To: Engineering
Subject: Kick-off, 360 t lifting AGV

Wind turbine works move castings on steel stands between assembly halls. Cranes end at the hall wall, and hired tractors tie up the aisles. They need a driverless, wheeled platform that drives under a stand, lifts it, carries it and sets it down.

**Load and stands**
- Payload is 360 t, centred on the deck. Proof load is 110 %.
- Stands are up to 7.5 m long. The opening is 3,400 mm wide, with its underside 1,450 mm above the floor.
- Drive in with 50 mm to spare overhead. Carry the stand 50 mm off the floor, and have it there within 2 minutes.

**Floor and route**
- No wheel may put more than 20 t on the floor.
- Floors vary by up to 40 mm. Ramps reach 3 %.
- Loaded speed is 20 m/min, ramps included.
- It must travel forwards and sideways and turn on the spot. It follows the customer's floor line and code tags.

**Vehicle**
- At most 14 m long and 65 t empty.
- Indoor use with dust and splashes. No exhaust.
- 1.5 hours of loaded travel per charge, and an hour to recharge. The plant has 96 V charging plugs of 200 A each.
- People share the aisles. It must detect them in its path and stop, to ISO 3691-4.

**Making it**
- Four vehicles a year, at a build cost of EUR 1.1 million each.
- We are a heavy-plate fabricator with a machine shop. Our heavy-plate cutting table takes 3.1 m, and nothing longer than 4 m fits our largest mill. Plan for few skilled fitters and much repetition.
- One failed running-gear unit must be exchangeable on the customer's floor, without a pit.

The designer's answer:

## What 360 t does to the floor

Payload and an own mass of 55 t make 415 t, or 4,071 kN. The 20 t wheel limit sets the wheel count. Taking the full 65 t allowance, 20 wheels carry 21.3 t each and fail; 24 carry 17.7 t.

I use twelve twin-wheel sets in two rows of six, 1,400 mm apart along and 1,800 mm across. Each set carries 4,071 / 12 = 339 kN. The six lines give a deck 8.5 m long, enough for the 7.5 m stand.

## Layout choices

| Question | Chosen | Alternative, and why it loses |
|---|---|---|
| Running gear | 12 sets, 24 wheels | 10 sets: over 20 t a wheel |
| Wheels per set | Two on a rocker | One: about 35 t on one tyre |
| Lifting | A hydraulic cylinder in each set | Screw jacks: they lift, but do not share load over a 40 mm dip |
| Steering | The set's two wheels turn against each other | A slewing motor per set: twelve more drives to buy |
| Power | Module overhanging the front | On the deck: 700 mm batteries cannot pass under the stand |
| Bearing seats | Cast in grout | Milling the welded frame: it is 8.5 m long, our mill takes 4 m |

The module's nose stands higher than the stand's opening, so the vehicle backs in. The module is fixed 3° nose-up, which gives the overhang clearance at a ramp.

## Fitting under a 1,450 mm stand

The stroke is 200 mm. The top of the deck mat runs from 1,360 to 1,560 mm.

- **Driving in:** at 1,400 mm there is 50 mm overhead, and 40 mm of stroke left for bumps.
- **Carrying:** at 1,500 mm the stand is 50 mm up, with 60 mm left for dips.

Cylinders are grouped in four zones of three sets, so sets in a zone share pressure. The rocker swings ±4°. A 40 mm difference across the 760 mm track needs 3°.

## One wheel set, from the deck down

A 520 × 740 mm slewing bearing joins the turntable to the frame. The 180 mm cylinder is only a strut: its rod meets the turntable through a spherical seat. Four 90 mm guide rods take side load. At the motors' peak, 49 kN at the floor acts 1.239 m below the fully raised turntable. That gives 49 × 1.239 / 4 = 15.2 kN m a rod, or 212 MPa.

The rocker turns on an 80 mm pin. Its two bushes see 339,000 / (2 × 80 × 80) = 26 MPa. Each wheel runs on two taper roller bearings, so its weight stays off the reducer.

| Axis | Needed | Available |
|---|---|---|
| Wheel | 2.4 kN m on a 3 % ramp with 2 % rolling resistance assumed | 35 N m × 115.2 × 0.85 = 3.4 kN m; 6.9 at peak |
| Swivel, ±100° | About 12 kN m on the spot, estimated | 9.3 kN m rated, 18.6 at peak |
| Lift | 339 kN (133 bar) | 458 kN at 180 bar |
| Rock | Follows the floor | Passive |

The ratio is a 50:1 reducer and a 53:23 gear pair. At 1,500 rpm the wheel makes 13 rpm, or 22.9 m/min. Steering a loaded set on the spot takes 12 / 9.3 = 1.3 times the motors' rating. The reducer then sees about 2,260 N m against its 1,800 N m rating, and at the motors' peak it would see 3,500 N m.

## A frame longer than our machines

A box girder on the centre line carries the bending, and cross members reach out to the sides. Suppose the whole payload stood on one line across the middle: 1,766 kN × 2.1 m = 3,710 kN m. Counting only a 1.05 m strip of deck plate as the top flange, the section modulus at the lower flange's 100 mm vent hole is 25.6 million mm³. That gives 145 MPa, before the hole's local peak.

Webs, lower flange and sides are each three 2,800 mm lengths, to suit the 3.1 m table. They are butt-welded from both sides on the bench.

Each bearing pad has a 10 mm deep trough. With the frame upside down it takes 5 mm of epoxy grout, levelled under a waxed ground ring. The bearing then sits on a flat bed, as long as the welds have pulled the pad by less than 1 mm: the trough's inner wall stands only that much above the grout.

## Pieces at four vehicles a year

This volume pays for no dies or castings. Plate is cut, and milled only at working faces.

| Pieces | Material | Process |
|---|---|---|
| Deck, girder, cross members, sides | S355 | Flame, plasma or laser cut, welded |
| Bearing pads, turntables, carriers, gear cases | S355 | Flame cut, drilled, milled |
| Rockers | S355 | Milled, honed in line |
| Guide rods | 42CrMo4 | Turned, ground, chromed |
| Axles, rocking pins | 42CrMo4 | Turned |
| Hubs, hub caps | C45 | Turned |
| Wheel gears, pinions | 16MnCr5 | Turned, hobbed, case-hardened |
| Module skin, doors, recesses | S235 | Laser cut; recesses folded |

Bought parts are the gearmotors, slewing and wheel bearings, cylinders, wheels, batteries, pump unit, drives and safety devices.

## Power, hoses and stopping

Two 525 Ah packs at 96 V give 1,050 Ah. Loaded travel on the level should take about 600 A, so they last 1.7 hours; one pack would last under an hour. All wheel motors at their rating draw 24 × 72 = 1,728 A. Three 200 A sockets a side charge each pack at 600 A.

Cables and pipes run beside the girder. Each set's cables drop through the middle of its slewing bearing, with slack for swivel and stroke. Its hose ends above the bearing, at a swivel elbow on the cylinder's holding valve.

Two safety scanners ride on wheel-set carriers, which do not rise with the deck, so their beam stays 150 mm above the floor. At a stop, springs shut every holding valve and the drives brake.

## Assembly, and changing a set

1. Weld and paint the frame; pour the grout beds.
2. Build and bench-test twelve sets.
3. Raise each set into its register and fit twelve M20 screws from above.
4. Bolt on the module with twelve M24 bolts, then lower in the batteries, pump unit and charge boxes. Connect, bleed, zero the encoders and proof load.

To change a set, put the load down, drive out from under the stand and take the frame's weight on jacks with lock nuts under its four pads, at carrying height. Release the oil pressure, roll back the mat, disconnect the set's cables and hose, and remove the lid, holding valve and screws. Jack the frame 300 mm higher, following with the lock nuts so that it never rests on oil alone, and roll the set out sideways. Loose, the set would topple on its two wheels, and with its valve off the turntable would drop 140 mm and drive the oil out of the rod: it needs a wheeled cradle, which also carries the turntable, before the screws come out.

## Check against the brief

- **Payload 360 t:** missed until the tyres are rated for it, as they run beyond catalogue loads; then to be tested. The cylinders need 133 bar of their 180, on average and before friction. **Proof load 396 t:** missed until then too; it needs 145 bar on the same basis.
- **Stand length and opening:** met, with an 8.5 m deck and 3.04 m over the sounders.
- **Overhead gap and carrying height:** met, 50 mm each with stroke in reserve.
- **Lifting time:** met by calculation; 100 mm at 1.7 mm/s takes 1 minute.
- **20 t a wheel:** met on a level floor for a centred load. The average is 17.3 t, and the overhang adds an estimated 0.6 t at the front. A tall load on a 3 % ramp shifts more weight: with its centre of gravity h metres up, 360 × 0.03 × h / (4.2 × 12) = 0.21h t a wheel forwards, and 0.5h sideways. The front wheels then reach 20 t at about 10 m and 4 m, before any braking. The buyer has still to give that height; above these limits, more wheels must share the load.
- **40 mm floor variation:** met within stroke and rocking angle when carrying on the level. To be tested when driving in, where a 40 mm bump takes all the stroke left, and for dips at the foot of a ramp.
- **20 m/min, 3 % ramp:** met forwards by calculation, 22.9 m/min. Missed sideways, where travel is held to 6 m/min. That limit can rise once the long sides are scanned and a sudden stop with a tall load is shown not to overload the leading row.
- **Forwards and sideways:** met by the ±100° swivel, sideways only when empty. **Sideways when loaded, and turning on the spot:** missed, as steering the loaded sets takes 2,260 N m from reducers rated for 1,800, and overloads the motors for a short time. The reducers must give way to ones that may take 3,500 N m at peak; whether they fit the gear cases and pass under the rocking pin's cheeks has to be worked out, and the steering then tested.
- **Line and tags:** a camera at each end; to be tested.
- **Length and mass:** met, about 12.7 m and an estimated 55 t.
- **No exhaust:** met. **Dust and splashes:** seals are fitted; to be tested.
- **Running time:** to be tested, about 1.7 hours. **Recharge:** to be tested; 525 / 600 = 0.9 hours, before any taper in current.
- **Detecting people:** to be tested forwards and backwards. Missed sideways and when turning on the spot: nothing scans the long sides. Sideways travel is therefore held to 0.1 m/s under an operator's enabling switch. The rear fields are muted while backing under a stand at 0.05 m/s, where a contact bumper takes over. Safety scanners must be added for both long sides and the nose's sweep; where they stay clear of the turning wheels, keep their height at any lift and see past the legs of a carried stand has to be worked out.
- **Exchange without a pit:** missed until there is a cradle; then to be tested on the first vehicle. The jacking pads serve it. How the cradle holds a set of about 2.1 t clear of its tyres and motors, lets the turntable down slowly, and rolls the set out while the motors' brakes are shut, has to be worked out. Only with the turntable right down does the set, then 1,215 mm high, pass under the jacked frame's edge at 1,250 mm. The two front sets also meet the front corner's gusset, which then hangs at 870 mm and overlaps their turntables' wings by 60 mm: a way round it and past the jack has to be found, or the gusset cut back.
- **Plate and mill limits:** met by splices and grout for heavy plate, at most 3,000 mm long on the 3.1 m table, and for milled pieces, at most 860 mm. The module's sides are 3,950 mm long and its ledges 3,139 mm, in 10 mm plate: they need a laser table that takes them, or a splice too.
- **EUR 1.1 million:** not costed; quotes and shop hours have to be added up before release. Identical sets, no steering motors and no frame milling serve it.
- **Repetition:** met, with 4 × 12 = 48 like sets a year. **Few skilled fitters:** not shown; their hours for four vehicles have to be planned.

Two more weak spots remain. At 17 t, each tyre carries about twice what catalogues give for 560 × 200 mm, so the tread is cast to order and needs a load test. Its maker must first rate it for the 20 t that the floor allows, as a ramp can add to the front's 17.3 + 0.6 = 17.9 t; failing that, the tyres must grow wider, on stronger axles and in sets further apart. At twice the width a tyre would reach 680 mm out from the set's middle and its corner would turn at √(680² + 280²) = 735 mm, where neighbours have 700 mm each. The axle's R2 fillet, the largest its bearing clears, sees an estimated 480 MPa, with a fatigue safety of about 1.6 still to be proved.

The side scanners, stronger reducers and rated tyres are still missing from the model that follows, and it cannot be released without them. The model also still lacks the wheeled cradle, which must be ready before the first set stands on its wheels.

design.py (build123d, millimetres) builds the pieces and their assembly, and ends with product, the parts list, where each made piece names the folder of its shop programs. Its other words: bodies: what moves as one, the first standing still; joins: how the copies of a body hold; joints: a tree, each at 0 in the pose drawn; stops: copies that meet at the end of a range; couples: gears, screws, belts and cables; rolls: how it runs on the floor; cables: drawn only; order: each copy with the way it comes from, and how far; show: about six seconds of the product at work; along: threaded on before the wire is fixed; carries: the load of its use; yearly: how many are made in a year; spec: the ratings, loads, sizes and flows of such a product; drives: what moves each axis; tools: tool points with their payload; tolerances: datums, sizes and fits that matter, by piece. Part 1 of 4:

FILE: design.py
"""Heavy-duty lifting AGV, 360 t: a welded deck on twelve twin-wheel sets, with an overhanging power module."""
import math
from collections import defaultdict

from build123d import *


# ---------------------------------------------------------------- ratings
PAYLOAD_KG = 360000
OWN_KG = 55000
MOTOR_NM, MOTOR_PEAK_NM, MOTOR_RPM = 35, 70, 1500  # 96 V, 5.5 kW; on the level it runs on to 2000 rpm, 31 m/min
REDUCER_RATIO, GEAR_EFFICIENCY = 50, 0.85  # a set steers with 9.3 kN m, 18.6 at the peak; turning on the spot under the rated load takes 12
WORK_BAR, RELIEF_BAR, PORT_RELIEF_BAR, LIFT_SPEED = 180, 210, 250, 1.7
STROKE, RAISED = 200, 150
SWIVEL, ROCK = 100, 4  # degrees to each side
# Each set carries 340 kN, and 49 kN along the floor at the motors' peak. Screws from M10 are grade 12.9, tightened to torque;
# every screw without a lock nut goes in with threadlocker, which also seals the through holes

# ---------------------------------------------------------------- deck frame
DECK_W, DECK_TOP, DECK_LOW = 3000, 1500, 960
LINES, PITCH, ROW_X = 6, 1400, 900
END_T, FRONT_LOW = 50, 440
DECK_T, SIDE_T, LINER_T, MAT_T, MAT_GAP = 40, 40, 20, 10, 10
DECK_L = LINES * PITCH + 2 * END_T
AXLE_Y = [END_T + PITCH * (k + 0.5) for k in range(LINES)]
CROSS_Y = [END_T + PITCH * k for k in range(1, LINES)]
SECTION_L = 2 * PITCH  # long plates are butt-welded from three lengths that fit the cutting table
SECTION_Y = [END_T + SECTION_L * k for k in range(3)]
BEVEL, ROOT_FACE = 30, 2  # double V of each butt joint, welded right through and ground flush; the weld metal is not drawn
EDGE_BREAK = 0.3  # ground off the cut edges that a hand meets; it is not drawn
UNDER_DECK = DECK_TOP - DECK_T
SIDE_X = DECK_W / 2 - SIDE_T
LINER_X = SIDE_X - LINER_T
GIRDER_X, WEB_T, GIRDER_LOW, FLANGE_W, FLANGE_T = 240, 40, 760, 540, 60  # box girder on the centre line
DIAPHRAGM_T, MANHOLE, MANHOLE_Z = 30, (240, 280), 1220  # above the cross flanges, whose pull the diaphragm carries across the girder
CROSS_T, CROSS_FLANGE_W, CROSS_FLANGE_T = 50, 200, 30
TRUNK_X, TRUNK_WAY = 300, (140, 1030, 1300)  # the way for cables and pipes beside the girder
POWER_LANES, BYPASS_LANES = [(285, 1270), (285, 1200)], [(345, 1125), (305, 1125)]  # x and z: into the junction boxes, and under the front three
SIGNAL_LANE, SAFETY_LANE, PIPE_LANES = (350, 1275), (350, 1235), [(TRUNK_X, 1060), (270, 1125)]
VALVE_LANE, VALVE_D = (350, 1195), 10  # the holding valves' own trunk
POWER_D, SIGNAL_D, PIPE_D, TRUNK_SEAL = 30, 14, 22, (30, 8)  # of the trunks; lap and thickness of the rubber that they pass through
PIPE_Z, LAMP_WAY = PIPE_LANES[0][1], (90, 100)
JACK_PAD, JACK_X = (150, 20, 40), 1330  # diameter, thickness and the hole that centres the jack
GUSSET_L, GUSSET_LOW = 380, 580
CORNER_POCKETS = [(140, 1000, 1440), (280, 630, 920)]  # right behind the front plate: rear edge, foot and top
HATCH_W, HATCH_H, HATCH_T, HATCH_LAP = 660, 310, 3, 45
HATCH_Y = [y + {0: 180, LINES - 1: -180}.get(k, 0) for k, y in enumerate(AXLE_Y)]
HATCH_Z = DECK_LOW + HATCH_H / 2
HATCH_SCREWS = [(u * (HATCH_W / 2 - 22), v * (HATCH_H / 2 - 22)) for u in (-1, 1) for v in (-1, 1)]
HATCH_GRIP_AT, HATCH_GRIP = (0, -88), (110, 75, 12)
POCKET_W, POCKET_Z = 120, (1140, 1440)
POCKET_Y = [y + side * 125 for y in CROSS_Y for side in (-1, 1)] + [470, DECK_L - 170]
MARKER_Y, MARKER_Z, MARKER_POCKET = [260, 1825, 2425, 3245, 4780, 6095, 7745], 1375, (150, 110)
SIDE_STOP_AT, SIDE_STOP_POCKET = (260, 1205), (130, 130)
PAD_D, PAD_BORE, PAD_T, PAD_CHANNEL = 790, 480, 100, (60, 56)
PAD_SEAT, GROUT_T, DAM = 10, 5, (626, 6)  # depth of the grout's trough; diameter and height of its inner wall
DECK_LID_D, DECK_LID_PLAY, BOLT_WELL = 520, 3, 50
MODULE_BOLTS = [(x, z) for x in (-1290, -915, -540, 540, 915, 1290) for z in (560, 1220)]
GUARD_L, GUARD_H, GUARD_W, GUARD_T, GUARD_Z, VISOR_H = 370, 240, 115, 4, 570, 100
SOUNDER_AT, SCANNER, SCANNER_IN = (-110, 0), (66, 140, 50), 72
LASHING_AT = (1435, 1420)
REAR_EDGE_Z, REAR_SCANNER_AT, REAR_STOP_AT = 1040, (1330, 1250), (1390, 1400)
BUMPER, BUMPER_RAIL = (2960, 100, 200), (150, 4)  # at the rear, 150 ahead of the scanners; height and thickness of its rail
CAMERA, CAMERA_Z = (70, 70, 60), 400  # it follows the line and the code tags on the floor
CAMERA_HANGER, CAMERA_IN = (120, 370, 20), 350  # it hangs under the girder, so far from the deck's end

# ---------------------------------------------------------------- wheel set: z up from the floor, on the swivel axis
TYRE_D, TYRE_W, RIM_D = 560, 200, 480
TRACK = 760  # to the inner wheel of each set, without which one tyre would carry 35 t
AXLE_Z = TYRE_D / 2
RING_OD, RING_BORE, RING_H, RING_BALLS, RING_STEP = 740, 520, 80, 630, 10  # four-point slewing bearing
RING_PCD, RING_INNER_PCD, RING_BOLTS, RING_TEETH = 704, 556, 12, 126  # tapped M20; the load presses the rings onto their seats
RING_SHIFT, RING_TIP = 0.5, 772.8  # profile shift and tip diameter to JB/T 2300
MODULE = 6  # of all gears
RING_TOP = UNDER_DECK - PAD_T + PAD_SEAT - GROUT_T
TABLE_T, TABLE_D, TABLE_SEAT, WING, EAR = 100, 680, 4, (320, 430), (140, 520)
TABLE_Z = RING_TOP - RING_H + TABLE_SEAT - TABLE_T
CABLE_HOLE, CABLE_HOLE_Y, NECK_HOLE, VALVE_COLLAR, VALVE_STEM = 125, 190, 54, 36, 10
ENCODER_TEETH, ENCODER_GEAR_W, ENCODER_GEAR_UP, ENCODER_HUB = 19, 12, 2, (34, 12)
ENCODER_X = MODULE * ((RING_TEETH + ENCODER_TEETH) / 2 + RING_SHIFT)
ENCODER_D, ENCODER_L, ENCODER_SPIGOT, ENCODER_PCD, ENCODER_SHAFT, ENCODER_WEB = 58, 70, 36, 48, 10, 10  # 58 mm clamping flange
ENCODER_SHAFT_L, ENCODER_FLAT = 20, 4  # the standard shaft's length beyond the spigot, and its flat from the axis
PEG_D, SWIVEL_PEG_R, SWIVEL_PEG_L = 70, 500, 225
DRIVE, DRIVE_Y = (120, 240, 100), 370
SENSOR, SENSOR_X = (60, 60, 70), -155
CARRIER_W, CARRIER_L, CARRIER_T, CARRIER_Z, CARRIER_R = 600, 540, 80, 600, 120
BORE, ROD_D, BARREL_D, BARREL_SEAT, BARREL_PCD = 180, 125, 220, 10, 150  # compact welded cylinder
BARREL_BASE, PISTON_H, GLAND_H, ROD_SEAT, OIL_WAY = 30, 60, 55, 25, 25
# The cylinder is only a strut under its ball seat: the four guides take the whole moment, with 210 MPa at the peak.
BALL_SEAT, SEAT_SPHERE, SEAT_WASHERS = (50, 130, 42.5), (90, 53), (120, 70, 32)  # ISO 12240-3; radius and centre's depth; ball's diameter, socket's bore and height
NECK_THREAD, ROD_NUT, NUT_PLAY, NECK_RELIEF = (45, 1.5), (65, 13), 0.5, (42.7, 3)  # the nut bears on the turntable only while the set hangs
BARREL_L = BARREL_BASE + PISTON_H + STROKE + GLAND_H
BARREL_Z = CARRIER_Z + CARRIER_T - BARREL_SEAT
PISTON_Z = BARREL_Z + BARREL_BASE + RAISED
ROD_END, NECK_END = TABLE_Z + ROD_SEAT - BALL_SEAT[2] - PISTON_Z, TABLE_Z + TABLE_T + NUT_PLAY - PISTON_Z
PISTON_L = NECK_END + ROD_NUT[1] + 2
GUIDE_X, GUIDE_Y = 130, 155
GUIDE_AT = [(x, y) for x in (-GUIDE_X, GUIDE_X) for y in (-GUIDE_Y, GUIDE_Y)]
GUIDE_D, GUIDE_L, GUIDE_SEAT, GUIDE_PLAY = 90, 540, 90, 0.25
SLEEVE_D, SLEEVE_BORE, SLEEVE_L, SLEEVE_SEAT = 130, 94, 340, 10
GUIDE_BUSH = (100, 90)  # one at each end of a sleeve
TOWER_H, TOWER_T = 270, 10  # four walls tie the sleeves into a closed tower round the cylinder
ROCKER_W, ROCKER_L, ROCKER_TOP, ROCKER_LOW = 300, 210, 65, 340  # its top and underside from the rocking pin
PIN_RISE = 240  # the pin crosses above the axles and the reducers
PIVOT_Z = AXLE_Z + PIN_RISE
PIN_D, PIN_END, ROCK_BUSH, ROCK_FLANGE, ROCK_PLAY = 80, 30, (100, 70), (120, 10), 0.25
NIPPLE = (8, 1, 8)  # thread, pitch and depth for a DIN 71412 grease nipple
CHEEK_W, CHEEK_T = 130, 60
ROCK_STOP, ROCK_STOP_X = (80, 180), 200  # a block over each gear case
SHIMS = (81, 120, 3)  # bore, diameter and thickness: each pack is made up to suit the fork as welded
CHEEK_Y = ROCKER_L / 2 + ROCK_FLANGE[1] + ROCK_PLAY + SHIMS[2]
PIN_L = 2 * (CHEEK_Y + CHEEK_T) + PIN_END
KEEPER, KEEPER_DEPTH, KEEPER_PITCH = (120, 46, 12), 12, 80
KEEPER_Z = PIN_D / 2 - KEEPER_DEPTH + KEEPER[1] / 2
# The floor scanners ride on two carriers, so that their beam is 150 above the floor at any lift (ISO 3691-4). Each sees 230 degrees, and its
# set's steering angle picks its field. The front one looks under the module, 0.6 m past the nose's far corner; a stop takes 0.45 m.
SCANNING_SETS = (2, 11)  # front left and rear right
FLOOR_SCANNER, OPTICS, SCAN_Z = (110, 90, 110), (100, 50, 15), 150  # housing; diameter and height of the hood, and the beam above its tip
FLOOR_SCANNER_Z, FLOOR_SCANNER_HOLES = SCAN_Z - OPTICS[2] + OPTICS[1] + FLOOR_SCANNER[1] / 2, [(-66, 0), (66, 0)]
HANGER_W, HANGER_T, HANGER_R, HANGER_Y = 160, 10, 15, (35, 370)  # inside radius; its end on the carrier, and its face beyond the tyre
HANGER_X, HANGER_NECK, HANGER_SHOULDER = 255, 80, 320  # beside the motor; it is so narrow above this height
HANGER_SCREWS = [(HANGER_X, y) for y in (60, 140)]
SKID_Z, SKID_L, SKID_R = 115, 120, 30  # the hanger's foot shields the optics, 30 higher than the gear cases

# ---------------------------------------------------------------- drive train: z out along the axle from the set's middle, x toward the case's nose, y down
WHEEL_TEETH, PINION_TEETH, GEAR_W, BACKLASH = 53, 23, 50, 0.4
TRAIN_RISE, MOTOR_RISE = 20, 35  # degrees by which the pinion stands above the axle, and the motor points up from the reducer
CENTRES = MODULE * (WHEEL_TEETH + PINION_TEETH) / 2
PINION_AT = (CENTRES * math.cos(math.radians(TRAIN_RISE)), -CENTRES * math.sin(math.radians(TRAIN_RISE)))
PINION_TURN = -TRAIN_RISE * (1 + WHEEL_TEETH / PINION_TEETH)  # its teeth stand in the wheel gear's gaps
CASE_PLATE, CASE_WALL, COVER_T = 100, 25, 20
CASE_Z, CASE_T = ROCKER_W / 2, CASE_PLATE - 1  # ground on both sides
CASE_R, CASE_NOSE, CASE_CHIN, NOSE_R = 195, 330, 120, 70  # round the axle; the blunt nose ahead of it and below it, and its corners
CASE_ROOM = (170, 85)  # radii round the wheel gear and round the pinion
GEAR_Z = CASE_Z + CASE_T - GEAR_W - 2
ROCKER_SCREWS = [(y, z) for y in (-80, 80) for z in (-75, 75)]
COVER_SCREWS = [(-129, -129), (90, -181), (295, -155), (280, 70), (62, 171), (-129, 129)]
COVER_NIPPLE = (280, -90)  # beyond the tyre
DOWEL, COVER_DOWELS = (12, 40), [(215, -179), (225, 70)]  # ISO 2338, reamed through case and cover together; they hold the needle bearing in line
NEEDLE_OD, NEEDLE_FLOOR = 63, 1.5  # BK5520 in the cover takes two thirds of the pinion's 25 kN, 50 at the peak
AXLE_D, AXLE_SOCKET, AXLE_COLLAR, NUT_THREAD, NUT = 130, CASE_Z - 2, (148, 12), (90, 2), (120, 16)
BEARING_D, BEARING_OD, BEARING_T, CUP_W, BEARING_Z = 100, 150, 32, 24, (322, 408)  # 32020 X, the backs of the two cups
SHOULDER_R = 2  # on the axle, the largest fillet that the cone of a 32020 X clears
HUB_Z, HUB_NECK, HUB_WAIST, HUB_D, HUB_RIM, HUB_FACE = GEAR_Z + GEAR_W - 5, 220, 136, 300, (283, 430), 455
WHEEL_WEB, WHEEL_PCD, WHEEL_SCREWS = 30, 256, 6  # the pilot carries the load; M20 grip with 16 kN m against 6.9; the wheel comes off with the gear case shut
GEAR_BORE, GEAR_PCD, GEAR_SCREWS, GEAR_SINK = 140, 185, 6, (222, 21)  # M20 grip with 11 kN m against 6.9
CAP_D, CAP_T, CAP_SPIGOT, CAP_ROOM = 200, 15, 12, (130, 8)
SEAL_OD, SEAL_W = 250, 15
REDUCER_SPIGOT, REDUCER_PCD, REDUCER_FLANGE, REDUCER_D, REDUCER_L = (160, 15), 215, (180, 20), 176, 285  # 180 frame right-angle planetary reducer
INPUT_Z, INPUT_D, INPUT_L = -200, 150, 115  # its input neck: the place of its axis, its diameter, and the motor's face from the output axis
REDUCER_SHAFT, KEY = 55, (16, 4, 40)  # key to DIN 6885, 16 x 10
MOTOR_SQUARE, MOTOR_L, MOTOR_SPIGOT, MOTOR_SHAFT, ROTOR_D, BRAKE = 180, 220, 114.3, 35, 100, (170, 55)  # 180 frame servo motor
RATIO = REDUCER_RATIO * WHEEL_TEETH / PINION_TEETH
SLIP, RUN, PILOT, LOOSE, PRESS, SHRINK = 0.03, 0.08, 0.16, 0.4, 0.09, 0.07  # on the diameter
BUSH_TIGHT = 0.06  # r6: by so much a stock bush is larger than its H7 seat

# ---------------------------------------------------------------- power module: y back to the deck's front face, z up from its floor
MODULE_W, MODULE_L, MODULE_Z, MODULE_TILT, SKIN_T = 2750, 3950, 445, 3, 10
INNER_W = MODULE_W - 2 * SKIN_T
WALL_H, ROOF_Z, STEP_Y = 870, 1015, -3215
FACE_Z, CHIN_Y, BROW_Y = (125, 950), (-3300, -3650), (-3720, -3890)
REAR_WALL_T, FLOOR_Y, LEDGE_W = 30, -31, 130
LEDGE_Y = -(REAR_WALL_T + WALL_H * math.sin(math.radians(MODULE_TILT))) / math.cos(math.radians(MODULE_TILT))
REAR_WALL_SHOULDER, REAR_WALL_TOP, ROOF_SEAL = 1316, 1454, (8, 2.5)  # the wall follows the lid, which squeezes the foam on it by so much
LID_W, LID_TOP, LID_T, LID_FLANGE, LID_Y, LID_GAP = 2630, ROOF_Z, 3, 45, -65, 3
LID_L = (LID_Y - STEP_Y) / 3 - LID_GAP
REAR_WALL_X = LID_W / 2 - LID_T - ROOF_SEAL[0] + ROOF_SEAL[1]
LID_RIB, LID_RIBS_Y = (LID_W - 20, 8, 50), (-300, 300)  # flat bars on edge, which keep the lid from sagging
LID_SCREWS = [(u * (LID_W / 2 + LID_FLANGE - 16), v * 400) for u in (-1, 1) for v in (-1, 1)]
LID_RINGS = [(x, y) for x in (-1000, 1000) for y in LID_RIBS_Y]  # over the ribs: a lid weighs 90 kg, and comes off by crane
LIDS_Y = [LID_Y - LID_L / 2 - (LID_L + LID_GAP) * k for k in range(3)]
FLOOR_DRAINS = [(x, y) for x in (-1250, 1250) for y in (60, 400, 870, 970, 1300)]  # before each floor beam; they also air the bay
BEAM, BATTERY_Y, PUMP_Y, BEAM_SPAN = (100, 40), -800, -2100, 900  # floor beams
BATTERY, BATTERY_X, BATTERY_FEET = (780, 820, 700), 830, 600
TANK, TANK_FEET, TANK_LID = (1000, 820, 420), 800, 15
CHARGE_BOX = (640, 400, 250)  # one for each pack, behind the service panel
DOOR_X, DOOR_Z, DOOR_T, OPENING_X, OPENING_Z = (2, 1330), (190, 935), 4, (35, 1320), (210, 915)
DOOR_GAP, GASKET = 2, (8, 3)  # the door squeezes its foam strip by a third
HINGE_Z, HINGE_LEAF, HINGE_HOLES = (290, 605, 858), (32, 60, 6), [(22, -18), (22, 18)]
HINGE_TOP = DOOR_GAP + DOOR_T + HINGE_LEAF[2]
HINGE_PIN_Z, DOOR_SWING, LATCH_TURN = HINGE_TOP + 7, 180, 90
DOOR_RIB, DOOR_RIB_X, DOOR_RIB_Z = (5, 50), (115, 1270), (227, 899)  # flat bars on edge hold the leaf flat on its gasket
KNOB_SCREWS, SWITCH_SHAFT, COUPLING = [(0, -42), (0, 42)], 12, 10  # the knob rides on the door, and takes so much of the isolator's square shaft
HANDLE_AT, HEADLAMP_AT, STOP_AT, GAUGE_AT, ISOLATOR_AT = (80, 500), (1150, 810), (1000, 810), (-845, 845), (1095, 320)
SIGNAL_LAMP, SIGNAL_LAMP_AT, SIGNAL_LAMP_STEMS = (240, 50, 14), (1090, 680), [(-80, 0), (80, 0)]
SCREEN_GLASS, GLASS_ROOM = (163, 102), 1.5
SCREEN_AT, SCREEN, SCREEN_CUTOUT, SCREEN_SCREWS = (-600, 585), (260, 170), (192, 138), [(x, y) for x in (-115, 115) for y in (-70, 70)]
BUTTONS_AT = [(x, z) for z in (602, 550) for x in (-323, -249)]
HOOD, HOOD_AT = (160, 14, 4), (-286, 640)  # drip edge over the four buttons
EDGE, EDGE_Z, EDGE_SCREWS = (2720, 34, 8), 150, (-1285, -600, 0, 600, 1285)  # a flat contact strip
EDGE_BACK, EDGE_SLOT = 2, 6  # its aluminium back, on which the screws bear, and the play along its slots
TRAY_T, TRAY_NOTCH = 2, 2
STOP_TRAY, ISOLATOR_TRAY, BUTTON_TRAY, SOCKET_TRAY = (90, 135, 42), (175, 155, 36), (220, 220, 42), (500, 170, 60)
BUTTON_TRAY_AT, SIDE_BUTTONS, SOCKET_TRAY_AT, SOCKETS = (-3740, 775), (40, -40), (-2900, 540), (-160, 0, 160)
PANEL_AT, PANEL, PANEL_LAP = (-1825, 455), (990, 470, 3), 40
PANEL_SCREWS = [(u * (PANEL[0] / 2 - 20), v * (PANEL[1] / 2 - 20)) for u in (-1, 0, 1) for v in (-1, 1)]
HOOK, HOOK_DROP, HOOKS_X = (24, 25, 4), 20, (-300, 300)  # the panel hangs on the sill while its screws are out
LUG_Y, LUG_Z, LUG, LUG_BOLTS, LUG_EYE = (-2825, -690), 680, (100, 300, 40), (55, 130), 200  # tapped through for the 36 long bolt of an M24 swivel hoist ring
FOOT_AT, FOOT = (1150, -820), (90, 150)
BUTTON_DEPTH = 45  # behind the panel
AERIAL, AERIAL_AT = (100, 25), (-1120, -3550)  # on the nose's roof
PANEL_HOLE, SOCKET_HOLE = 22.3, 63.5  # IEC 60947-5-1 push-button hole; M63 thread
BULKHEAD_WAYS, BULKHEAD_WAY_H, BULKHEAD_WAY_Z = [(-640, 640), (720, 1230)], 160, 860  # high under the lid, where no splash reaches
CONTROLS = {  # on the bulkhead: width, height and depth, and the middle of each copy
    "Busbar block": ((1060, 300, 120), [(0, 320)]), "Isolator switch": ((300, 300, 140), [ISOLATOR_AT]),
    "Main fuse": ((120, 170, 90), [(1170, 615), (1020, 615)]), "Main contactor": ((170, 130, 120), [(780, 410), (780, 230)]),
    "Control fuse": ((60, 100, 60), [(600, 600)]), "Pump drive": ((200, 170, 120), [(800, 615)]), "Converter": ((260, 130, 70), [(-780, 310)]),
    "Fuse block": ((70, 140, 60), [(-590, 320)]), "Valve contactor": ((46, 70, 75), [(-630, 600), (-550, 600)]),
    "Vehicle controller": ((260, 160, 70), [(-1100, 680)]), "Safety controller": ((220, 120, 110), [(-780, 600)]), "Radio receiver": ((180, 130, 60), [(-1100, 310)])}
BOARD, BOARD_AT, BOARD_HOLES, STANDOFF = (140, 110, 1.6), (-780, 820), [(x, y) for x in (-65, 65) for y in (-50, 50)], 10
BOARD_PLUGS = {"supply": (-42, -45), "channels": (-5, -45), "enable": (38, -45), "contactor 1": (38, 45), "contactor 2": (-38, 45)}
PLUG_H = 10  # above the board
JUNCTION, JUNCTION_Z, TEE, TEE_Y = (400, 180, 160), 1235, (60, 90, 80), 280  # on the girder's web

# ---------------------------------------------------------------- the load: a turbine casting on its stand
STAND_Y, STAND_X, STAND_TOP, STAND_BASE, PLATFORM_H = (2000, 6200), 2020, 3130, 390, 400
CASTING_Y, CASTING_Z, CASTING_R, LASHED_X = 1000, 6800, 3000, (1160, -1800)

# metric coarse threads: pitch, clearance hole, and the ISO 4762 head's diameter and key
THREADS = {3: (0.5, 3.4, 5.5, 2.5), 4: (0.7, 4.5, 7, 3), 6: (1, 6.6, 10, 5), 8: (1.25, 9, 13, 6), 10: (1.5, 11, 16, 8),
           12: (1.75, 13.5, 18, 10), 16: (2, 17.5, 24, 14), 20: (2.5, 22, 30, 17), 24: (3, 25, 36, 19)}
CORE = {3: 2.5, 4: 3.3, 6: 5, 8: 6.8, 10: 8.5, 12: 10.2, 16: 14, 20: 17.5, 24: 21}
UP = (Align.CENTER, Align.CENTER, Align.MIN)
CUT = Mode.SUBTRACT
MIDDLE = [(0, 0)]


# ================================================================ features
def rod(d, z0, z1, at=MIDDLE, mode=Mode.ADD):
    with Locations(*[(x, y, min(z0, z1)) for x, y in at]):
        Cylinder(d / 2, abs(z1 - z0), align=UP, mode=mode)


def hole(d, z0, z1, at=MIDDLE):
    rod(d, z0, z1, at, CUT)


def block(w, h, z0, z1, at=MIDDLE, mode=Mode.ADD):
    with Locations(*[(x, y, min(z0, z1)) for x, y in at]):
        Box(w, h, abs(z1 - z0), align=UP, mode=mode)


def clearance(m):
    return THREADS[m][1]


def tapped(m, face, end, at=MIDDLE):
    """A blind thread from face to end; the core drill goes three pitches further."""
    hole(m, face, end, at)
    hole(CORE[m], end, end + math.copysign(3 * THREADS[m][0], end - face), at)


def greased(face, wall, at=MIDDLE):
    """A grease nipple's thread in this face, and its way down through the wall."""
    hole(NIPPLE[0], face, face - NIPPLE[2], at)
    hole(NIPPLE[0] - NIPPLE[1], face, face - wall, at)


def lead_in(size, *rims):
    """Chamfers the round edges of these (diameter, z)."""
    round_edges = edges().filter_by(GeomType.CIRCLE)
    chamfer([e for d, z in rims for e in round_edges if abs(2 * e.radius - d) < 0.005 and abs(e.arc_center.Z - z) < 0.005], size)


def circle_of(count, pcd, start=0, x=0):
    return [(x + pcd / 2 * math.cos(a), pcd / 2 * math.sin(a)) for a in (math.radians(start + 360 * k / count) for k in range(count))]


def around(middle, points):
    return [(middle[0] + x, middle[1] + y) for x, y in points]


def grid(w, h):
    return sorted({(u * w / 2, v * h / 2) for u in (-1, 1) for v in (-1, 1)})


def ears(size):
    """The two fixing holes of a boxed unit."""
    return grid(0, size[1] + 24)


def span(x0, x1, y0, y1, radius=0, mode=Mode.ADD):
    with Locations(((x0 + x1) / 2, (y0 + y1) / 2)):
        if radius:
            RectangleRounded(abs(x1 - x0), abs(y1 - y0), radius, mode=mode)
        else:
            Rectangle(abs(x1 - x0), abs(y1 - y0), mode=mode)


def window(size, at, radius):
    with Locations(*at):
        RectangleRounded(size[0], size[1], radius, mode=CUT)


def weld_bevels(axis, t, *ends):
    """Double bevels on the edges of a plate t thick that lie so far along this axis."""
    rise = (t - ROOT_FACE) / 2
    middle = sum(v.center().dot(axis.direction) for v in vertices()) / len(vertices())
    with BuildSketch(Plane.XZ if axis == Axis.X else Plane.YZ, mode=Mode.PRIVATE) as wedges:
        for end in ends:
            back = end + math.copysign(rise * math.tan(math.radians(BEVEL)), middle - end)
            for face, root in ((0, rise), (t, t - rise)):
                add(Face(Wire.make_polygon([(end, root), (end, face), (back, face)])))
    extrude(wedges.sketch, amount=DECK_W, both=True, mode=CUT)


def spliced_ends(k):
    """The ends of a side's k-th length that meet another length."""
    return [0] * (k > 0) + [SECTION_L] * (k < len(SECTION_Y) - 1)


def gear_outline(teeth):
    """Involute teeth, 20 degrees, with the root that a hob leaves; the first tooth is on +x."""
    pitch_r, pressure, gap = MODULE * teeth / 2, math.radians(20), math.pi / teeth
    base, tip, thick = pitch_r * math.cos(pressure), pitch_r + MODULE, (math.pi * MODULE - BACKLASH) / 2
    involute = lambda r: math.tan(math.acos(base / r)) - math.acos(base / r)
    nose = 0.25 * MODULE  # the hob's tip radius, whose centre lies one module under the pitch line
    land = (math.pi * MODULE - thick) / 2 - MODULE * math.tan(pressure) - nose / math.cos(pressure)
    flank = []
    for a in map(math.radians, (0, 30, 50, 62, 70)):
        x, y = MODULE * math.tan(a) + nose * math.sin(a), pitch_r - MODULE - nose * math.cos(a)
        flank.append((math.hypot(x, y), gap - math.atan2(x, y) + (MODULE * math.tan(a) - land) / pitch_r))
    for r in [flank[-1][0] + (tip - flank[-1][0]) * k for k in (0.15, 0.35, 0.65, 1)]:
        flank.append((r, thick / 2 / pitch_r + involute(pitch_r) - involute(r)))
    polar = lambda r, a: (r * math.cos(a), r * math.sin(a))
    (root, foot), crest = flank[0], flank[-1][1]
    with BuildLine() as tooth:
        for side in (-1, 1):
            for k in range(0, len(flank) - 1, 2):
                ThreePointArc(*[polar(r, side * a) for r, a in flank[k:k + 3]])
        ThreePointArc(polar(tip, -crest), polar(tip, 0), polar(tip, crest))
        ThreePointArc(polar(root, foot), polar(root, gap), polar(root, 2 * gap - foot))
    with BuildSketch() as outline:
        add(Face(Wire([Rot(0, 0, 360 * k / teeth) * edge for k in range(teeth) for edge in tooth.edges()])))
    return outline.sketch


def belt_outline(*circles):
    """The outline that a belt takes round these (x, y, radius), which go anticlockwise."""
    normals = [math.atan2(b[1] - a[1], b[0] - a[0]) - math.acos((a[2] - b[2]) / math.dist(a[:2], b[:2])) for a, b in zip(circles, circles[1:] + circles[:1])]
    on = lambda circle, a: (circle[0] + circle[2] * math.cos(a), circle[1] + circle[2] * math.sin(a))
    with BuildSketch() as outline:
        with BuildLine():
            for k, circle in enumerate(circles):
                enter, leave = normals[k - 1], normals[k]
                Line(on(circles[k - 1], enter), on(circle, enter))
                ThreePointArc(on(circle, enter), on(circle, enter + (leave - enter) % math.tau / 2), on(circle, leave))
        make_face()
    return outline.sketch


def folded(plane, points, t, radius=None):
    """The section of a sheet whose middle line has square bends at these points; the inside radius is t, unless it is given."""
    with BuildSketch() as section:
        with BuildLine():
            FilletPolyline(*points, radius=(radius or t) + t / 2)
        trace(line_width=t)
    return plane * section.sketch


# ================================================================ deck frame: S355 plate, flame-cut, warmed to 120 C and MAG-welded
GUARD_HOLES = [(y, SCANNER_IN) for _, y in ears(SCANNER)]
REAR_SCANNERS, REAR_STOPS = ([(side * x, z) for side in (-1, 1)] for x, z in (REAR_SCANNER_AT, REAR_STOP_AT))
BUMPER_SCREWS = [(x, side * (BUMPER[1] + BUMPER_RAIL[0]) / 4) for x in EDGE_SCREWS for side in (-1, 1)]
REAR_TAPS = around((0, REAR_EDGE_Z), BUMPER_SCREWS) + [p for at in REAR_SCANNERS for p in around(at, ears(SCANNER))]
FRONT_LEAD_HOLES = [(side * (LINER_X - 20), GUARD_Z) for side in (-1, 1)]
RING_HOLES, RING_INNER_HOLES = (circle_of(RING_BOLTS, pcd, 180 / RING_BOLTS) for pcd in (RING_PCD, RING_INNER_PCD))
CLAMP_HOLE, PAD_CLAMPS = 9, circle_of(6, (PAD_D + RING_OD) / 2, 30)  # for screwing heavy plates to the mill's table
TEE_SCREWS = grid(0, 64)
LASHING_RINGS = [(side * LASHING_AT[0], LASHING_AT[1]) for side in (-1, 1)]
WEB_TAPS = [p for y in (PITCH / 2, 3 * PITCH / 2) for p in around((y, JUNCTION_Z), ears(JUNCTION)) + around((y + TEE_Y, PIPE_Z), TEE_SCREWS)]
CAMERA_TAPS = around((0, CAMERA_Z), ears(CAMERA))


def make_front_plate():
    with BuildPart() as plate:
        with BuildSketch():
            span(-DECK_W / 2, DECK_W / 2, FRONT_LOW, DECK_TOP)
            for side in (-1, 1):
                span(side * GIRDER_X, side * (GIRDER_X + TRUNK_WAY[0]), *TRUNK_WAY[1:], 30, CUT)
        extrude(amount=END_T)
        hole(24, 0, END_T, MODULE_BOLTS + LASHING_RINGS)
        hole(25, 0, END_T, FRONT_LEAD_HOLES)
    return plate.part


def make_rear_plate():
    low = GIRDER_LOW - FLANGE_T
    with BuildPart() as plate:
        with BuildSketch():
            half = [(FLANGE_W / 2 + 30, low), (FLANGE_W, DECK_LOW), (DECK_W / 2, DECK_LOW), (DECK_W / 2, DECK_TOP)]
            Polygon(*half, *[(-x, z) for x, z in reversed(half)], align=None)
        extrude(amount=END_T)
        tapped(8, 0, 20, REAR_TAPS)
        hole(20, 0, END_T, REAR_SCANNERS + REAR_STOPS + [(TRUNK_X, REAR_EDGE_Z)])
    return plate.part


def in_section(k, places):
    return [(y - SECTION_Y[k], z) for y, z in places if 0 < y - SECTION_Y[k] < SECTION_L]


def hatch_places(k):
    return in_section(k, [(y, HATCH_Z) for y in HATCH_Y])


def side_taps(k):
    return [p for at in hatch_places(k) for p in around(at, HATCH_SCREWS)]


def side_plate(k):
    with BuildPart() as plate:
        with BuildSketch():
            span(0, SECTION_L, DECK_LOW, DECK_TOP)
            if k == 0:
                span(0, GUSSET_L - END_T, GUSSET_LOW, DECK_LOW)
                window(SIDE_STOP_POCKET, in_section(k, [SIDE_STOP_AT]), 20)
                for y, foot, top in CORNER_POCKETS:
                    span(-END_T, y - END_T, foot, top, 20, CUT)
            window((HATCH_W - 2 * HATCH_LAP, HATCH_H - 2 * HATCH_LAP), hatch_places(k), 30)
            window((POCKET_W, POCKET_Z[1] - POCKET_Z[0]), in_section(k, [(y, sum(POCKET_Z) / 2) for y in POCKET_Y]), 20)
            window(MARKER_POCKET, in_section(k, [(y, MARKER_Z) for y in MARKER_Y]), 20)
        extrude(amount=SIDE_T)
        weld_bevels(Axis.X, SIDE_T, *spliced_ends(k))
        hole(8, 0, SIDE_T, side_taps(k))
    return plate.part


def side_liner(k):  # backs the pockets of the side plate
    with BuildPart() as plate:
        with BuildSketch():
            span(0, SECTION_L, DECK_LOW, UNDER_DECK)
            if k == 0:
                span(0, GUSSET_L - END_T - LINER_T, GUSSET_LOW + LINER_T, DECK_LOW)
            window((HATCH_W - 2 * HATCH_LAP, HATCH_H - 2 * HATCH_LAP), hatch_places(k), 30)
        extrude(amount=LINER_T)
        weld_bevels(Axis.X, LINER_T, *spliced_ends(k))
        hole(PANEL_HOLE, 0, LINER_T, in_section(k, [(y, MARKER_Z) for y in MARKER_Y]))
        if k == 0:
            hole(20, 0, LINER_T, in_section(k, [SIDE_STOP_AT]))
    return plate.part


def make_front_side_plate():
    return side_plate(0)


def make_middle_side_plate():
    return side_plate(1)


def make_rear_side_plate():
    return side_plate(2)


def make_front_liner():
    return side_liner(0)


def make_middle_liner():
    return side_liner(1)


def make_rear_liner():
    return side_liner(2)


def make_deck_plate():  # its openings lie under the mat
    with BuildPart() as plate:
        block(2 * SIDE_X, PITCH, 0, DECK_T)
        weld_bevels(Axis.Y, DECK_T, -PITCH / 2, PITCH / 2)
        for x in (-ROW_X, ROW_X):
            hole(DECK_LID_D, 0, DECK_T, [(x, 0)])
            hole(BOLT_WELL, 0, DECK_T, around((x, 0), RING_HOLES))
    return plate.part


def make_deck_lid():
    with BuildPart() as lid:
        rod(DECK_LID_D - DECK_LID_PLAY, 0, DECK_T)
        hole(16, 0, DECK_T)  # for a lifting eye
    return lid.part


def make_trunk_seal():  # shuts the power module off from the wheels' dust and spray
    lap, t = TRUNK_SEAL
    with BuildPart() as seal:
        with BuildSketch():
            span(GIRDER_X, GIRDER_X + TRUNK_WAY[0] + lap, TRUNK_WAY[1] - lap, TRUNK_WAY[2] + lap, 10)
        extrude(amount=t)
        for d, lanes in ((POWER_D, POWER_LANES + BYPASS_LANES), (SIGNAL_D, [SIGNAL_LANE, SAFETY_LANE]), (VALVE_D, [VALVE_LANE]), (PIPE_D, PIPE_LANES)):
            hole(d, 0, t, lanes)
    return seal.part


def make_deck_mat():  # it lies loose, and is rolled back to reach a set's screws and valve
    with BuildPart() as mat:
        with BuildSketch():
            RectangleRounded(DECK_W - 2 * MAT_GAP, PITCH - MAT_GAP, 10)
        extrude(amount=MAT_T)
    return mat.part


def make_girder_web():
    with BuildPart() as web:
        with BuildSketch():
            span(0, SECTION_L, GIRDER_LOW, UNDER_DECK)
        extrude(amount=WEB_T)
        weld_bevels(Axis.X, WEB_T, 0, SECTION_L)
        hole(8, 0, WEB_T, WEB_TAPS)
    return web.part


def make_girder_flange():
    with BuildPart() as flange:
        block(FLANGE_W, SECTION_L, 0, FLANGE_T)
        weld_bevels(Axis.Y, FLANGE_T, -SECTION_L / 2, SECTION_L / 2)
        hole(100, 0, FLANGE_T)  # vent and drain
    return flange.part


def make_diaphragm():
    with BuildPart() as plate:
        with BuildSketch():
            span(WEB_T - GIRDER_X, GIRDER_X - WEB_T, GIRDER_LOW, UNDER_DECK)
            window(MANHOLE, [(0, MANHOLE_Z)], 100)
        extrude(amount=DIAPHRAGM_T)
    return plate.part


def make_cross_member():
    with BuildPart() as plate:
        with BuildSketch():
            span(GIRDER_X, LINER_X, DECK_LOW + CROSS_FLANGE_T, UNDER_DECK)
            span(GIRDER_X - TRUNK_WAY[0], GIRDER_X + TRUNK_WAY[0], *TRUNK_WAY[1:], 30, CUT)
            window((2 * LAMP_WAY[0], LAMP_WAY[1]), [(LINER_X, MARKER_Z - 10)], 30)
        extrude(amount=CROSS_T)
    return plate.part


def make_cross_flange():
    with BuildPart() as flange:
        with BuildSketch():
            span(GIRDER_X, LINER_X, -CROSS_FLANGE_W / 2, CROSS_FLANGE_W / 2)
        extrude(amount=CROSS_FLANGE_T)
        weld_bevels(Axis.X, CROSS_FLANGE_T, GIRDER_X)
    return flange.part


def make_jacking_pad():  # jacked 300 higher on these, the frame lets a wheel set roll out sideways
    with BuildPart() as pad:
        rod(JACK_PAD[0], 0, JACK_PAD[1])
        hole(JACK_PAD[2], 0, JACK_PAD[1])
    return pad.part


def make_camera_hanger():
    (w, h, t), top = CAMERA_HANGER, GIRDER_LOW - FLANGE_T
    with BuildPart() as hanger:
        with BuildSketch():
            span(-w / 2, w / 2, top - h, top)
        extrude(amount=t)
        hole(8, 0, t, CAMERA_TAPS)
    return hanger.part


# While the frame lies upside down, each pad's trough is filled with grout. A waxed, ground ring, whose pins plug the screw holes, is levelled
# on it by three screws on the pad's rim; air and surplus rise at the dam. The bearing meets only the cured bed, and the rim centres it.
# The bed takes up what the welds warp, since the welded frame is longer than the mill
def make_bearing_pad():  # a closed ring
    with BuildPart() as pad:
        rod(PAD_D, 0, PAD_T)
        block(PAD_D / 2, PAD_CHANNEL[0], PAD_T - PAD_CHANNEL[1], PAD_T, [(-PAD_D / 2, 0)], CUT)  # hose and cables pass under the deck plate here
        hole(RING_OD + LOOSE, 0, PAD_SEAT)
        rod(DAM[0], PAD_SEAT - DAM[1], PAD_SEAT)
        hole(PAD_BORE, 0, PAD_T)
        lead_in(1, (RING_OD + LOOSE, 0))
        hole(clearance(20), 0, PAD_T, RING_HOLES)
        hole(CLAMP_HOLE, 0, PAD_T, PAD_CLAMPS)
    return pad.part


def make_swivel_stop():
    with BuildPart() as peg:
        rod(PEG_D, 0, SWIVEL_PEG_L)
    return peg.part


def make_side_hatch():
    with BuildPart() as hatch:
        with BuildSketch():
            RectangleRounded(HATCH_W, HATCH_H, 8)
        extrude(amount=HATCH_T)
        hole(clearance(8), 0, HATCH_T, HATCH_SCREWS)
        hole(PANEL_HOLE, 0, HATCH_T, [HATCH_GRIP_AT])
    return hatch.part


def make_scanner_guard():
    """A channel, closed at the front; z runs inward from its outer face."""
    t, keep = GUARD_T, 2 * GUARD_T + TRAY_NOTCH
    with BuildPart() as guard:
        h = (GUARD_H - t) / 2
        extrude(folded(Plane.YZ.offset(keep - GUARD_L / 2), [(-h, GUARD_W), (-h, t / 2), (h, t / 2), (h, GUARD_W)], t), amount=GUARD_L - keep, dir=(1, 0, 0))
        front = (t - GUARD_L) / 2
        extrude(folded(Plane.XZ, [(front, GUARD_W), (front, t / 2), (0, t / 2)], t), amount=GUARD_H / 2 - keep, both=True)
        hole(PANEL_HOLE, 0, t, [SOUNDER_AT])
        with Locations(Plane.YZ.offset(-GUARD_L / 2)):
            hole(clearance(8), 0, t, GUARD_HOLES)
            hole(20, 0, t, [(0, SCANNER_IN)])
    return guard.part


def make_guard_visor():
    with BuildPart() as visor:
        with BuildSketch():
            span(0, GUARD_W - 2 * GUARD_T, 0, VISOR_H)
            fillet(vertices().group_by(Axis.Y)[-1], 8)
        extrude(amount=GUARD_T)
    return visor.part


# ================================================================ swivel and lift
BARREL_HOLES, ENCODER_HOLES = grid(0, BARREL_PCD), circle_of(3, ENCODER_PCD, 60, ENCODER_X)
DRIVE_TAPS = [(y, side * DRIVE_Y) for side in (-1, 1) for _, y in ears(DRIVE)]
SENSOR_TAPS = around((SENSOR_X, 0), ears(SENSOR))
GRUB_Z = ENCODER_GEAR_W + ENCODER_HUB[1] / 2
GUIDE_SOCKET, CARRIER_CLAMPS = GUIDE_D - RUN - PRESS, grid(540, 0) + grid(100, 500)
CASE_CLAMPS = [(-182, 0), (-20, -181), (155, -180), (305, 30), (160, 122), (-35, 179)]
ROCKER_CLAMPS = [(x, y) for x in (-85, 85) for y in (ROCKER_TOP - 25, AXLE_D / 2 + 25 - PIN_RISE)]
TABLE_CLAMPS = grid(120, 810) + [(495, 45), (495, -45), (-329, 0)]
CABLE_HOLES = grid(0, 2 * CABLE_HOLE_Y)
KEEPER_HOLES = around((0, KEEPER_Z + 5), grid(KEEPER_PITCH, 0))
SWIVEL_PEG_ANGLE = SWIVEL + math.degrees(math.asin((EAR[0] + PEG_D) / 2 / SWIVEL_PEG_R))
ROCK_STOP_H = round(CARRIER_Z - PIVOT_Z - (CASE_R - PIN_RISE) / math.cos(math.radians(ROCK)) - (ROCK_STOP_X + ROCK_STOP[0] / 2) * math.tan(math.radians(ROCK)), 1)


def make_turntable():
    with BuildPart() as table:
        with BuildSketch():
            Circle(TABLE_D / 2)
            RectangleRounded(WING[0], 2 * WING[1], 30)  # the wings carry the servo drives
            span(0, EAR[1], -EAR[0] / 2, EAR[0] / 2, 15)  # the ear carries the encoder and strikes the stops
        extrude(amount=TABLE_T)
        with BuildSketch(Plane.XY.offset(TABLE_T)):
            Circle(RING_BALLS / 2 + 1)
            Circle((RING_BORE - LOOSE) / 2, mode=CUT)  # pilot for the slewing bearing
        extrude(amount=-TABLE_SEAT, mode=CUT)
        hole(clearance(20), 0, TABLE_T, RING_INNER_HOLES)
        hole(GUIDE_SOCKET, 0, GUIDE_SEAT, GUIDE_AT)
        hole(BALL_SEAT[1] + LOOSE, 0, ROD_SEAT)
        hole(NECK_HOLE, 0, TABLE_T)
        hole(clearance(16), 0, TABLE_T, GUIDE_AT)
        hole(CABLE_HOLE, 0, TABLE_T, CABLE_HOLES)
        hole(CLAMP_HOLE, 0, TABLE_T, TABLE_CLAMPS)
        hole(ENCODER_D + 8, 0, TABLE_T - ENCODER_WEB, [(ENCODER_X, 0)])
        hole(ENCODER_SPIGOT + 0.2, 0, TABLE_T, [(ENCODER_X, 0)])
        hole(clearance(4), 0, TABLE_T, ENCODER_HOLES)
        tapped(8, 0, 18, DRIVE_TAPS + SENSOR_TAPS)
        lead_in(1, (GUIDE_SOCKET, 0), (BALL_SEAT[1] + LOOSE, 0))
    return table.part


def make_encoder_gear():  # its D bore drives the shaft, and it stands hub down on the end of the shaft's flat
    with BuildPart() as gear:
        extrude(gear_outline(ENCODER_TEETH), amount=ENCODER_GEAR_W)
        rod(ENCODER_HUB[0], 0, ENCODER_GEAR_W + ENCODER_HUB[1])
        with BuildSketch():
            Circle(ENCODER_SHAFT / 2)
            span(ENCODER_FLAT, ENCODER_SHAFT, -ENCODER_SHAFT, ENCODER_SHAFT, mode=CUT)
        extrude(amount=ENCODER_GEAR_W + ENCODER_HUB[1], mode=CUT)
        with Locations(Plane.YZ):
            hole(4, 0, ENCODER_HUB[0], [(0, GRUB_Z)])
    return gear.part


def make_guide_rod():  # of one diameter from end to end; chilled, shrunk into the turntable and screwed to its seat's floor
    with BuildPart() as guide:
        rod(GUIDE_D - RUN, -GUIDE_L, GUIDE_SEAT)
        lead_in(2, (GUIDE_D - RUN, -GUIDE_L))
        lead_in(1, (GUIDE_D - RUN, GUIDE_SEAT))
        tapped(16, GUIDE_SEAT, GUIDE_SEAT - 35)
    return guide.part

def make_guide_sleeve():  # welded into the carrier before its seats are bored
    with BuildPart() as sleeve:
        rod(SLEEVE_D, 0, SLEEVE_L)
        hole(SLEEVE_BORE, 0, SLEEVE_L)
        hole(GUIDE_BUSH[0], 0, GUIDE_BUSH[1])
        hole(GUIDE_BUSH[0], SLEEVE_L - GUIDE_BUSH[1], SLEEVE_L)
        lead_in(1, (GUIDE_BUSH[0], 0), (GUIDE_BUSH[0], SLEEVE_L))
    return sleeve.part


def tower_wall(width):
    """It stands on the carrier and lies on two sleeves, from the middle of one to the middle of the other."""
    with BuildPart() as wall:
        with BuildSketch():
            span(-width / 2, width / 2, 0, TOWER_H)
            Rectangle(2 * TOWER_T, 2 * TOWER_T, mode=CUT)  # drain
        extrude(amount=TOWER_T)
    return wall.part


def make_tower_side():
    return tower_wall(2 * GUIDE_Y)


def make_tower_end():
    return tower_wall(2 * GUIDE_X)


def make_carrier():
    with BuildPart() as carrier:
        with BuildSketch():
            RectangleRounded(CARRIER_W, CARRIER_L, CARRIER_R)
        extrude(amount=CARRIER_T)
        hole(BARREL_D + LOOSE, CARRIER_T - BARREL_SEAT, CARRIER_T)  # register of the cylinder
        tapped(8, CARRIER_T, CARRIER_T - 18, [(SENSOR_X, 0)])  # for the eye of the stroke sensor's wire
        tapped(12, CARRIER_T, CARRIER_T - 24, HANGER_SCREWS)
        hole(SLEEVE_D + LOOSE, CARRIER_T - SLEEVE_SEAT, CARRIER_T, GUIDE_AT)
        hole(GUIDE_BUSH[0] + 6, 0, CARRIER_T, GUIDE_AT)  # the rods pass through as the deck is lowered
        hole(CLAMP_HOLE, 0, CARRIER_T, CARRIER_CLAMPS)
        hole(clearance(12), 0, CARRIER_T, BARREL_HOLES)
        lead_in(1, (BARREL_D + LOOSE, CARRIER_T))
    return carrier.part


def make_scanner_hanger():  # it reaches down from the carrier, beside the motor
    t, (end, face) = HANGER_T, HANGER_Y
    top, web, skid = CARRIER_Z + CARRIER_T + t / 2, face - t / 2, SKID_Z + t / 2
    with BuildPart() as hanger:
        extrude(folded(Plane.YZ, [(end, top), (web, top), (web, skid), (face + SKID_L, skid)], t, HANGER_R), amount=HANGER_W / 2, both=True)
        fillet(edges().filter_by(Axis.Z).group_by(Axis.Y)[-1], SKID_R)
        block(HANGER_W, 3 * face, HANGER_SHOULDER, top + t, grid(HANGER_W + HANGER_NECK, 0), CUT)
        hole(clearance(12), top - t, top + t, around((-HANGER_X, 0), HANGER_SCREWS))
        with Locations(Plane.XZ.offset(-face)):
            hole(8, 0, t, around((0, FLOOR_SCANNER_Z), FLOOR_SCANNER_HOLES))
    return hanger.part


def make_cheek():
    with BuildPart() as cheek:
        with BuildSketch():
            Circle(CHEEK_W / 2)
            span(-CHEEK_W / 2, CHEEK_W / 2, 0, CARRIER_Z - PIVOT_Z)
        extrude(amount=CHEEK_T)
        hole(PIN_D, 0, CHEEK_T)
        lead_in(1, (PIN_D, CHEEK_T))
        tapped(12, CHEEK_T, CHEEK_T - 24, KEEPER_HOLES)
    return cheek.part


def make_rock_stop():
    with BuildPart() as stop:
        block(*ROCK_STOP, 0, ROCK_STOP_H)
    return stop.part


def make_rocker():  # x across the vehicle, y up, z along the rocking pin
    with BuildPart() as rocker:
        block(ROCKER_W, ROCKER_TOP + ROCKER_LOW, -ROCKER_L / 2, ROCKER_L / 2, [(0, (ROCKER_TOP - ROCKER_LOW) / 2)])
        hole(ROCK_BUSH[0], -ROCKER_L / 2, ROCKER_L / 2)
        with Locations(Plane.YZ):
            hole(AXLE_D, -ROCKER_W / 2, ROCKER_W / 2, [(-PIN_RISE, 0)])
        for side in (-1, 1):
            with Locations(Plane((side * ROCKER_W / 2, -PIN_RISE, 0), (0, 0, 1), (side, 0, 0))):
                tapped(20, 0, -36, ROCKER_SCREWS)
        mouths = [e for e in edges().filter_by(GeomType.CIRCLE) if e.radius > 40 and (abs(e.arc_center.X) == ROCKER_W / 2 or abs(e.arc_center.Z) == ROCKER_L / 2)]
        chamfer(mouths, 1)
        hole(clearance(10), -ROCKER_L / 2, ROCKER_L / 2, ROCKER_CLAMPS)  # for screwing it to the mill's table
        with Locations(Plane.ZX):
            hole(8, -ROCKER_LOW, -PIN_RISE)  # lets the air out between the axles
    return rocker.part


def make_rocking_pin():  # H8/f7
    with BuildPart() as pin:
        rod(PIN_D - SLIP, 0, PIN_L)
        lead_in(2, (PIN_D - SLIP, 0), (PIN_D - SLIP, PIN_L))
        block(PIN_D, 2 * KEEPER_DEPTH, PIN_L - PIN_END, PIN_L - PIN_END + KEEPER[2] + 0.5, [(0, PIN_D / 2)], CUT)  # slot for the keeper
    return pin.part


def make_keeper():  # after DIN 15058
    with BuildPart() as keeper:
        with BuildSketch():
            span(-KEEPER[0] / 2, KEEPER[0] / 2, KEEPER_Z - KEEPER[1] / 2 + 0.2, KEEPER_Z + KEEPER[1] / 2, 5)
        extrude(amount=KEEPER[2])
        hole(clearance(12), 0, KEEPER[2], KEEPER_HOLES)
    return keeper.part


# ================================================================ drive train
CASE_CIRCLES = (0, 0, CASE_R), (CASE_NOSE - NOSE_R, NOSE_R - CASE_R, NOSE_R), (CASE_NOSE - NOSE_R, CASE_CHIN - NOSE_R, NOSE_R)
REDUCER_HOLES, GEAR_HOLES = circle_of(4, REDUCER_PCD, 45), circle_of(GEAR_SCREWS, GEAR_PCD)
WHEEL_HOLES = circle_of(WHEEL_SCREWS, WHEEL_PCD, 15)
REDUCER_TAPS = around(PINION_AT, REDUCER_HOLES)
CONE_Z = (BEARING_Z[0] - BEARING_T, BEARING_Z[1] + BEARING_T)
AXLE_END = CONE_Z[1] + NUT[1] + 3
CUP_SEAT = BEARING_OD - 0.04  # the cups turn under load: N7
NEEDLE_SEAT, NEEDLE_FREE = NEEDLE_OD - 0.02, NEEDLE_OD + 0.04  # N6; a drawn cup comes over size, and takes its size from its seat


def make_axle():
    seat, relief = BEARING_D - 0.02, CONE_Z[1] - 3
    with BuildPart() as axle:
        rod(AXLE_D + PRESS, CASE_Z - AXLE_SOCKET, CONE_Z[0])
        rod(AXLE_COLLAR[0] - PILOT, CASE_Z, CASE_Z + AXLE_COLLAR[1])  # pilot for the gear case, which clamps it
        rod(seat, CONE_Z[0], relief - 5)
        rod(NUT_THREAD[0] - 3, relief - 5, relief)
        rod(NUT_THREAD[0], relief, AXLE_END)
        shoulder = edges().filter_by(GeomType.CIRCLE).filter_by_position(Axis.Z, CONE_Z[0], CONE_Z[0])
        fillet(shoulder.sort_by(SortBy.RADIUS)[0], SHOULDER_R)
        lead_in(1, (AXLE_D + PRESS, CASE_Z - AXLE_SOCKET), (AXLE_COLLAR[0] - PILOT, CASE_Z + AXLE_COLLAR[1]), (seat, relief - 5))
        lead_in(1.5, (NUT_THREAD[0], AXLE_END))
    return axle.part


def make_gear_case():  # packed with grease; cover and reducer go on with flange sealant
    with BuildPart() as case:
        extrude(belt_outline(*CASE_CIRCLES), amount=CASE_T)
        extrude(Pos(0, 0, CASE_WALL) * belt_outline((0, 0, CASE_ROOM[0]), (*PINION_AT, CASE_ROOM[1])), amount=CASE_T - CASE_WALL, mode=CUT)
        hole(AXLE_D + 2, 0, CASE_WALL)
        hole(AXLE_COLLAR[0], 0, AXLE_COLLAR[1])
        hole(REDUCER_SPIGOT[0] + 0.05, 0, CASE_WALL, [PINION_AT])
        hole(clearance(20), 0, CASE_WALL, ROCKER_SCREWS)
        hole(clearance(10), 0, CASE_T, CASE_CLAMPS)  # for screwing it to the mill's table
        hole(DOWEL[0], 0, CASE_T, COVER_DOWELS)
        tapped(12, 0, 24, REDUCER_TAPS)
        tapped(10, CASE_T, CASE_T - 24, COVER_SCREWS)
        lead_in(1, (AXLE_COLLAR[0], 0), (REDUCER_SPIGOT[0] + 0.05, 0))
    return case.part


def make_case_cover():
    with BuildPart() as cover:
        extrude(belt_outline(*CASE_CIRCLES), amount=COVER_T)
        hole(SEAL_OD, 0, COVER_T)
        hole(NEEDLE_SEAT, 0, COVER_T, [PINION_AT])
        hole(DOWEL[0], 0, COVER_T, COVER_DOWELS)
        hole(clearance(10), 0, COVER_T, COVER_SCREWS)
        greased(COVER_T, COVER_T, [COVER_NIPPLE])
        lead_in(1, (SEAL_OD, 0), (NEEDLE_SEAT, 0))
    return cover.part


def make_wheel_gear():
    with BuildPart() as gear:
        extrude(gear_outline(WHEEL_TEETH), amount=GEAR_W)
        hole(GEAR_BORE, 0, GEAR_W)
        hole(HUB_NECK, HUB_Z - GEAR_Z, GEAR_W)
        hole(clearance(20), 0, GEAR_W, GEAR_HOLES)
        hole(GEAR_SINK[0], 0, GEAR_SINK[1])  # for the screws' heads
    return gear.part


def make_pinion():  # heated to 170 C and shrunk onto the reducer's keyed shaft
    with BuildPart() as gear:
        extrude(gear_outline(PINION_TEETH), amount=GEAR_W)
        hole(REDUCER_SHAFT - SHRINK, 0, GEAR_W)
        lead_in(1, (REDUCER_SHAFT - SHRINK, 0))
        block(REDUCER_SHAFT / 2 + KEY[1] + 0.3, KEY[0], 0, GEAR_W, [((REDUCER_SHAFT / 2 + KEY[1] + 0.3) / 2, 0)], CUT)  # keyway, DIN 6885
    return gear.part


def make_hub():
    rim, neck = HUB_D - SLIP, HUB_NECK - SLIP  # H7/g6: the rim carries the wheel
    with BuildPart() as hub:
        rod(neck, HUB_Z, HUB_RIM[0])
        rod(rim, *HUB_RIM)
        rod(CAP_D, HUB_RIM[1], HUB_FACE)
        hole(HUB_WAIST, HUB_Z, HUB_FACE)
        hole(CUP_SEAT, HUB_Z, BEARING_Z[0])
        hole(CUP_SEAT, BEARING_Z[1], HUB_FACE)
        lead_in(1, (CUP_SEAT, HUB_Z), (CUP_SEAT, HUB_FACE), (neck, HUB_Z), (CAP_D, HUB_FACE))
        lead_in(3, (rim, HUB_RIM[0]), (rim, HUB_RIM[1]))
        tapped(20, HUB_Z, HUB_Z + 42, GEAR_HOLES)
        tapped(20, HUB_RIM[1], HUB_RIM[1] - 36, WHEEL_HOLES)
    return hub.part


def make_hub_cap():
    with BuildPart() as cap:
        rod(CAP_D - 2, 0, CAP_T)
        rod(CUP_SEAT + PRESS, -CAP_SPIGOT, 0)
        hole(CAP_ROOM[0], -CAP_SPIGOT, CAP_ROOM[1])
        lead_in(1, (CAP_D - 2, CAP_T), (CUP_SEAT + PRESS, -CAP_SPIGOT))
    return cap.part


# ================================================================ power module: S235 plate, laser-cut and MAG-welded
def corner(a, b, c):
    """By how much two plates stop short of the outside corner b, which the weld fills."""
    turn = (Vector(*b) - Vector(*a)).get_angle(Vector(*c) - Vector(*b))
    return SKIN_T * math.tan(math.radians(turn) / 2)
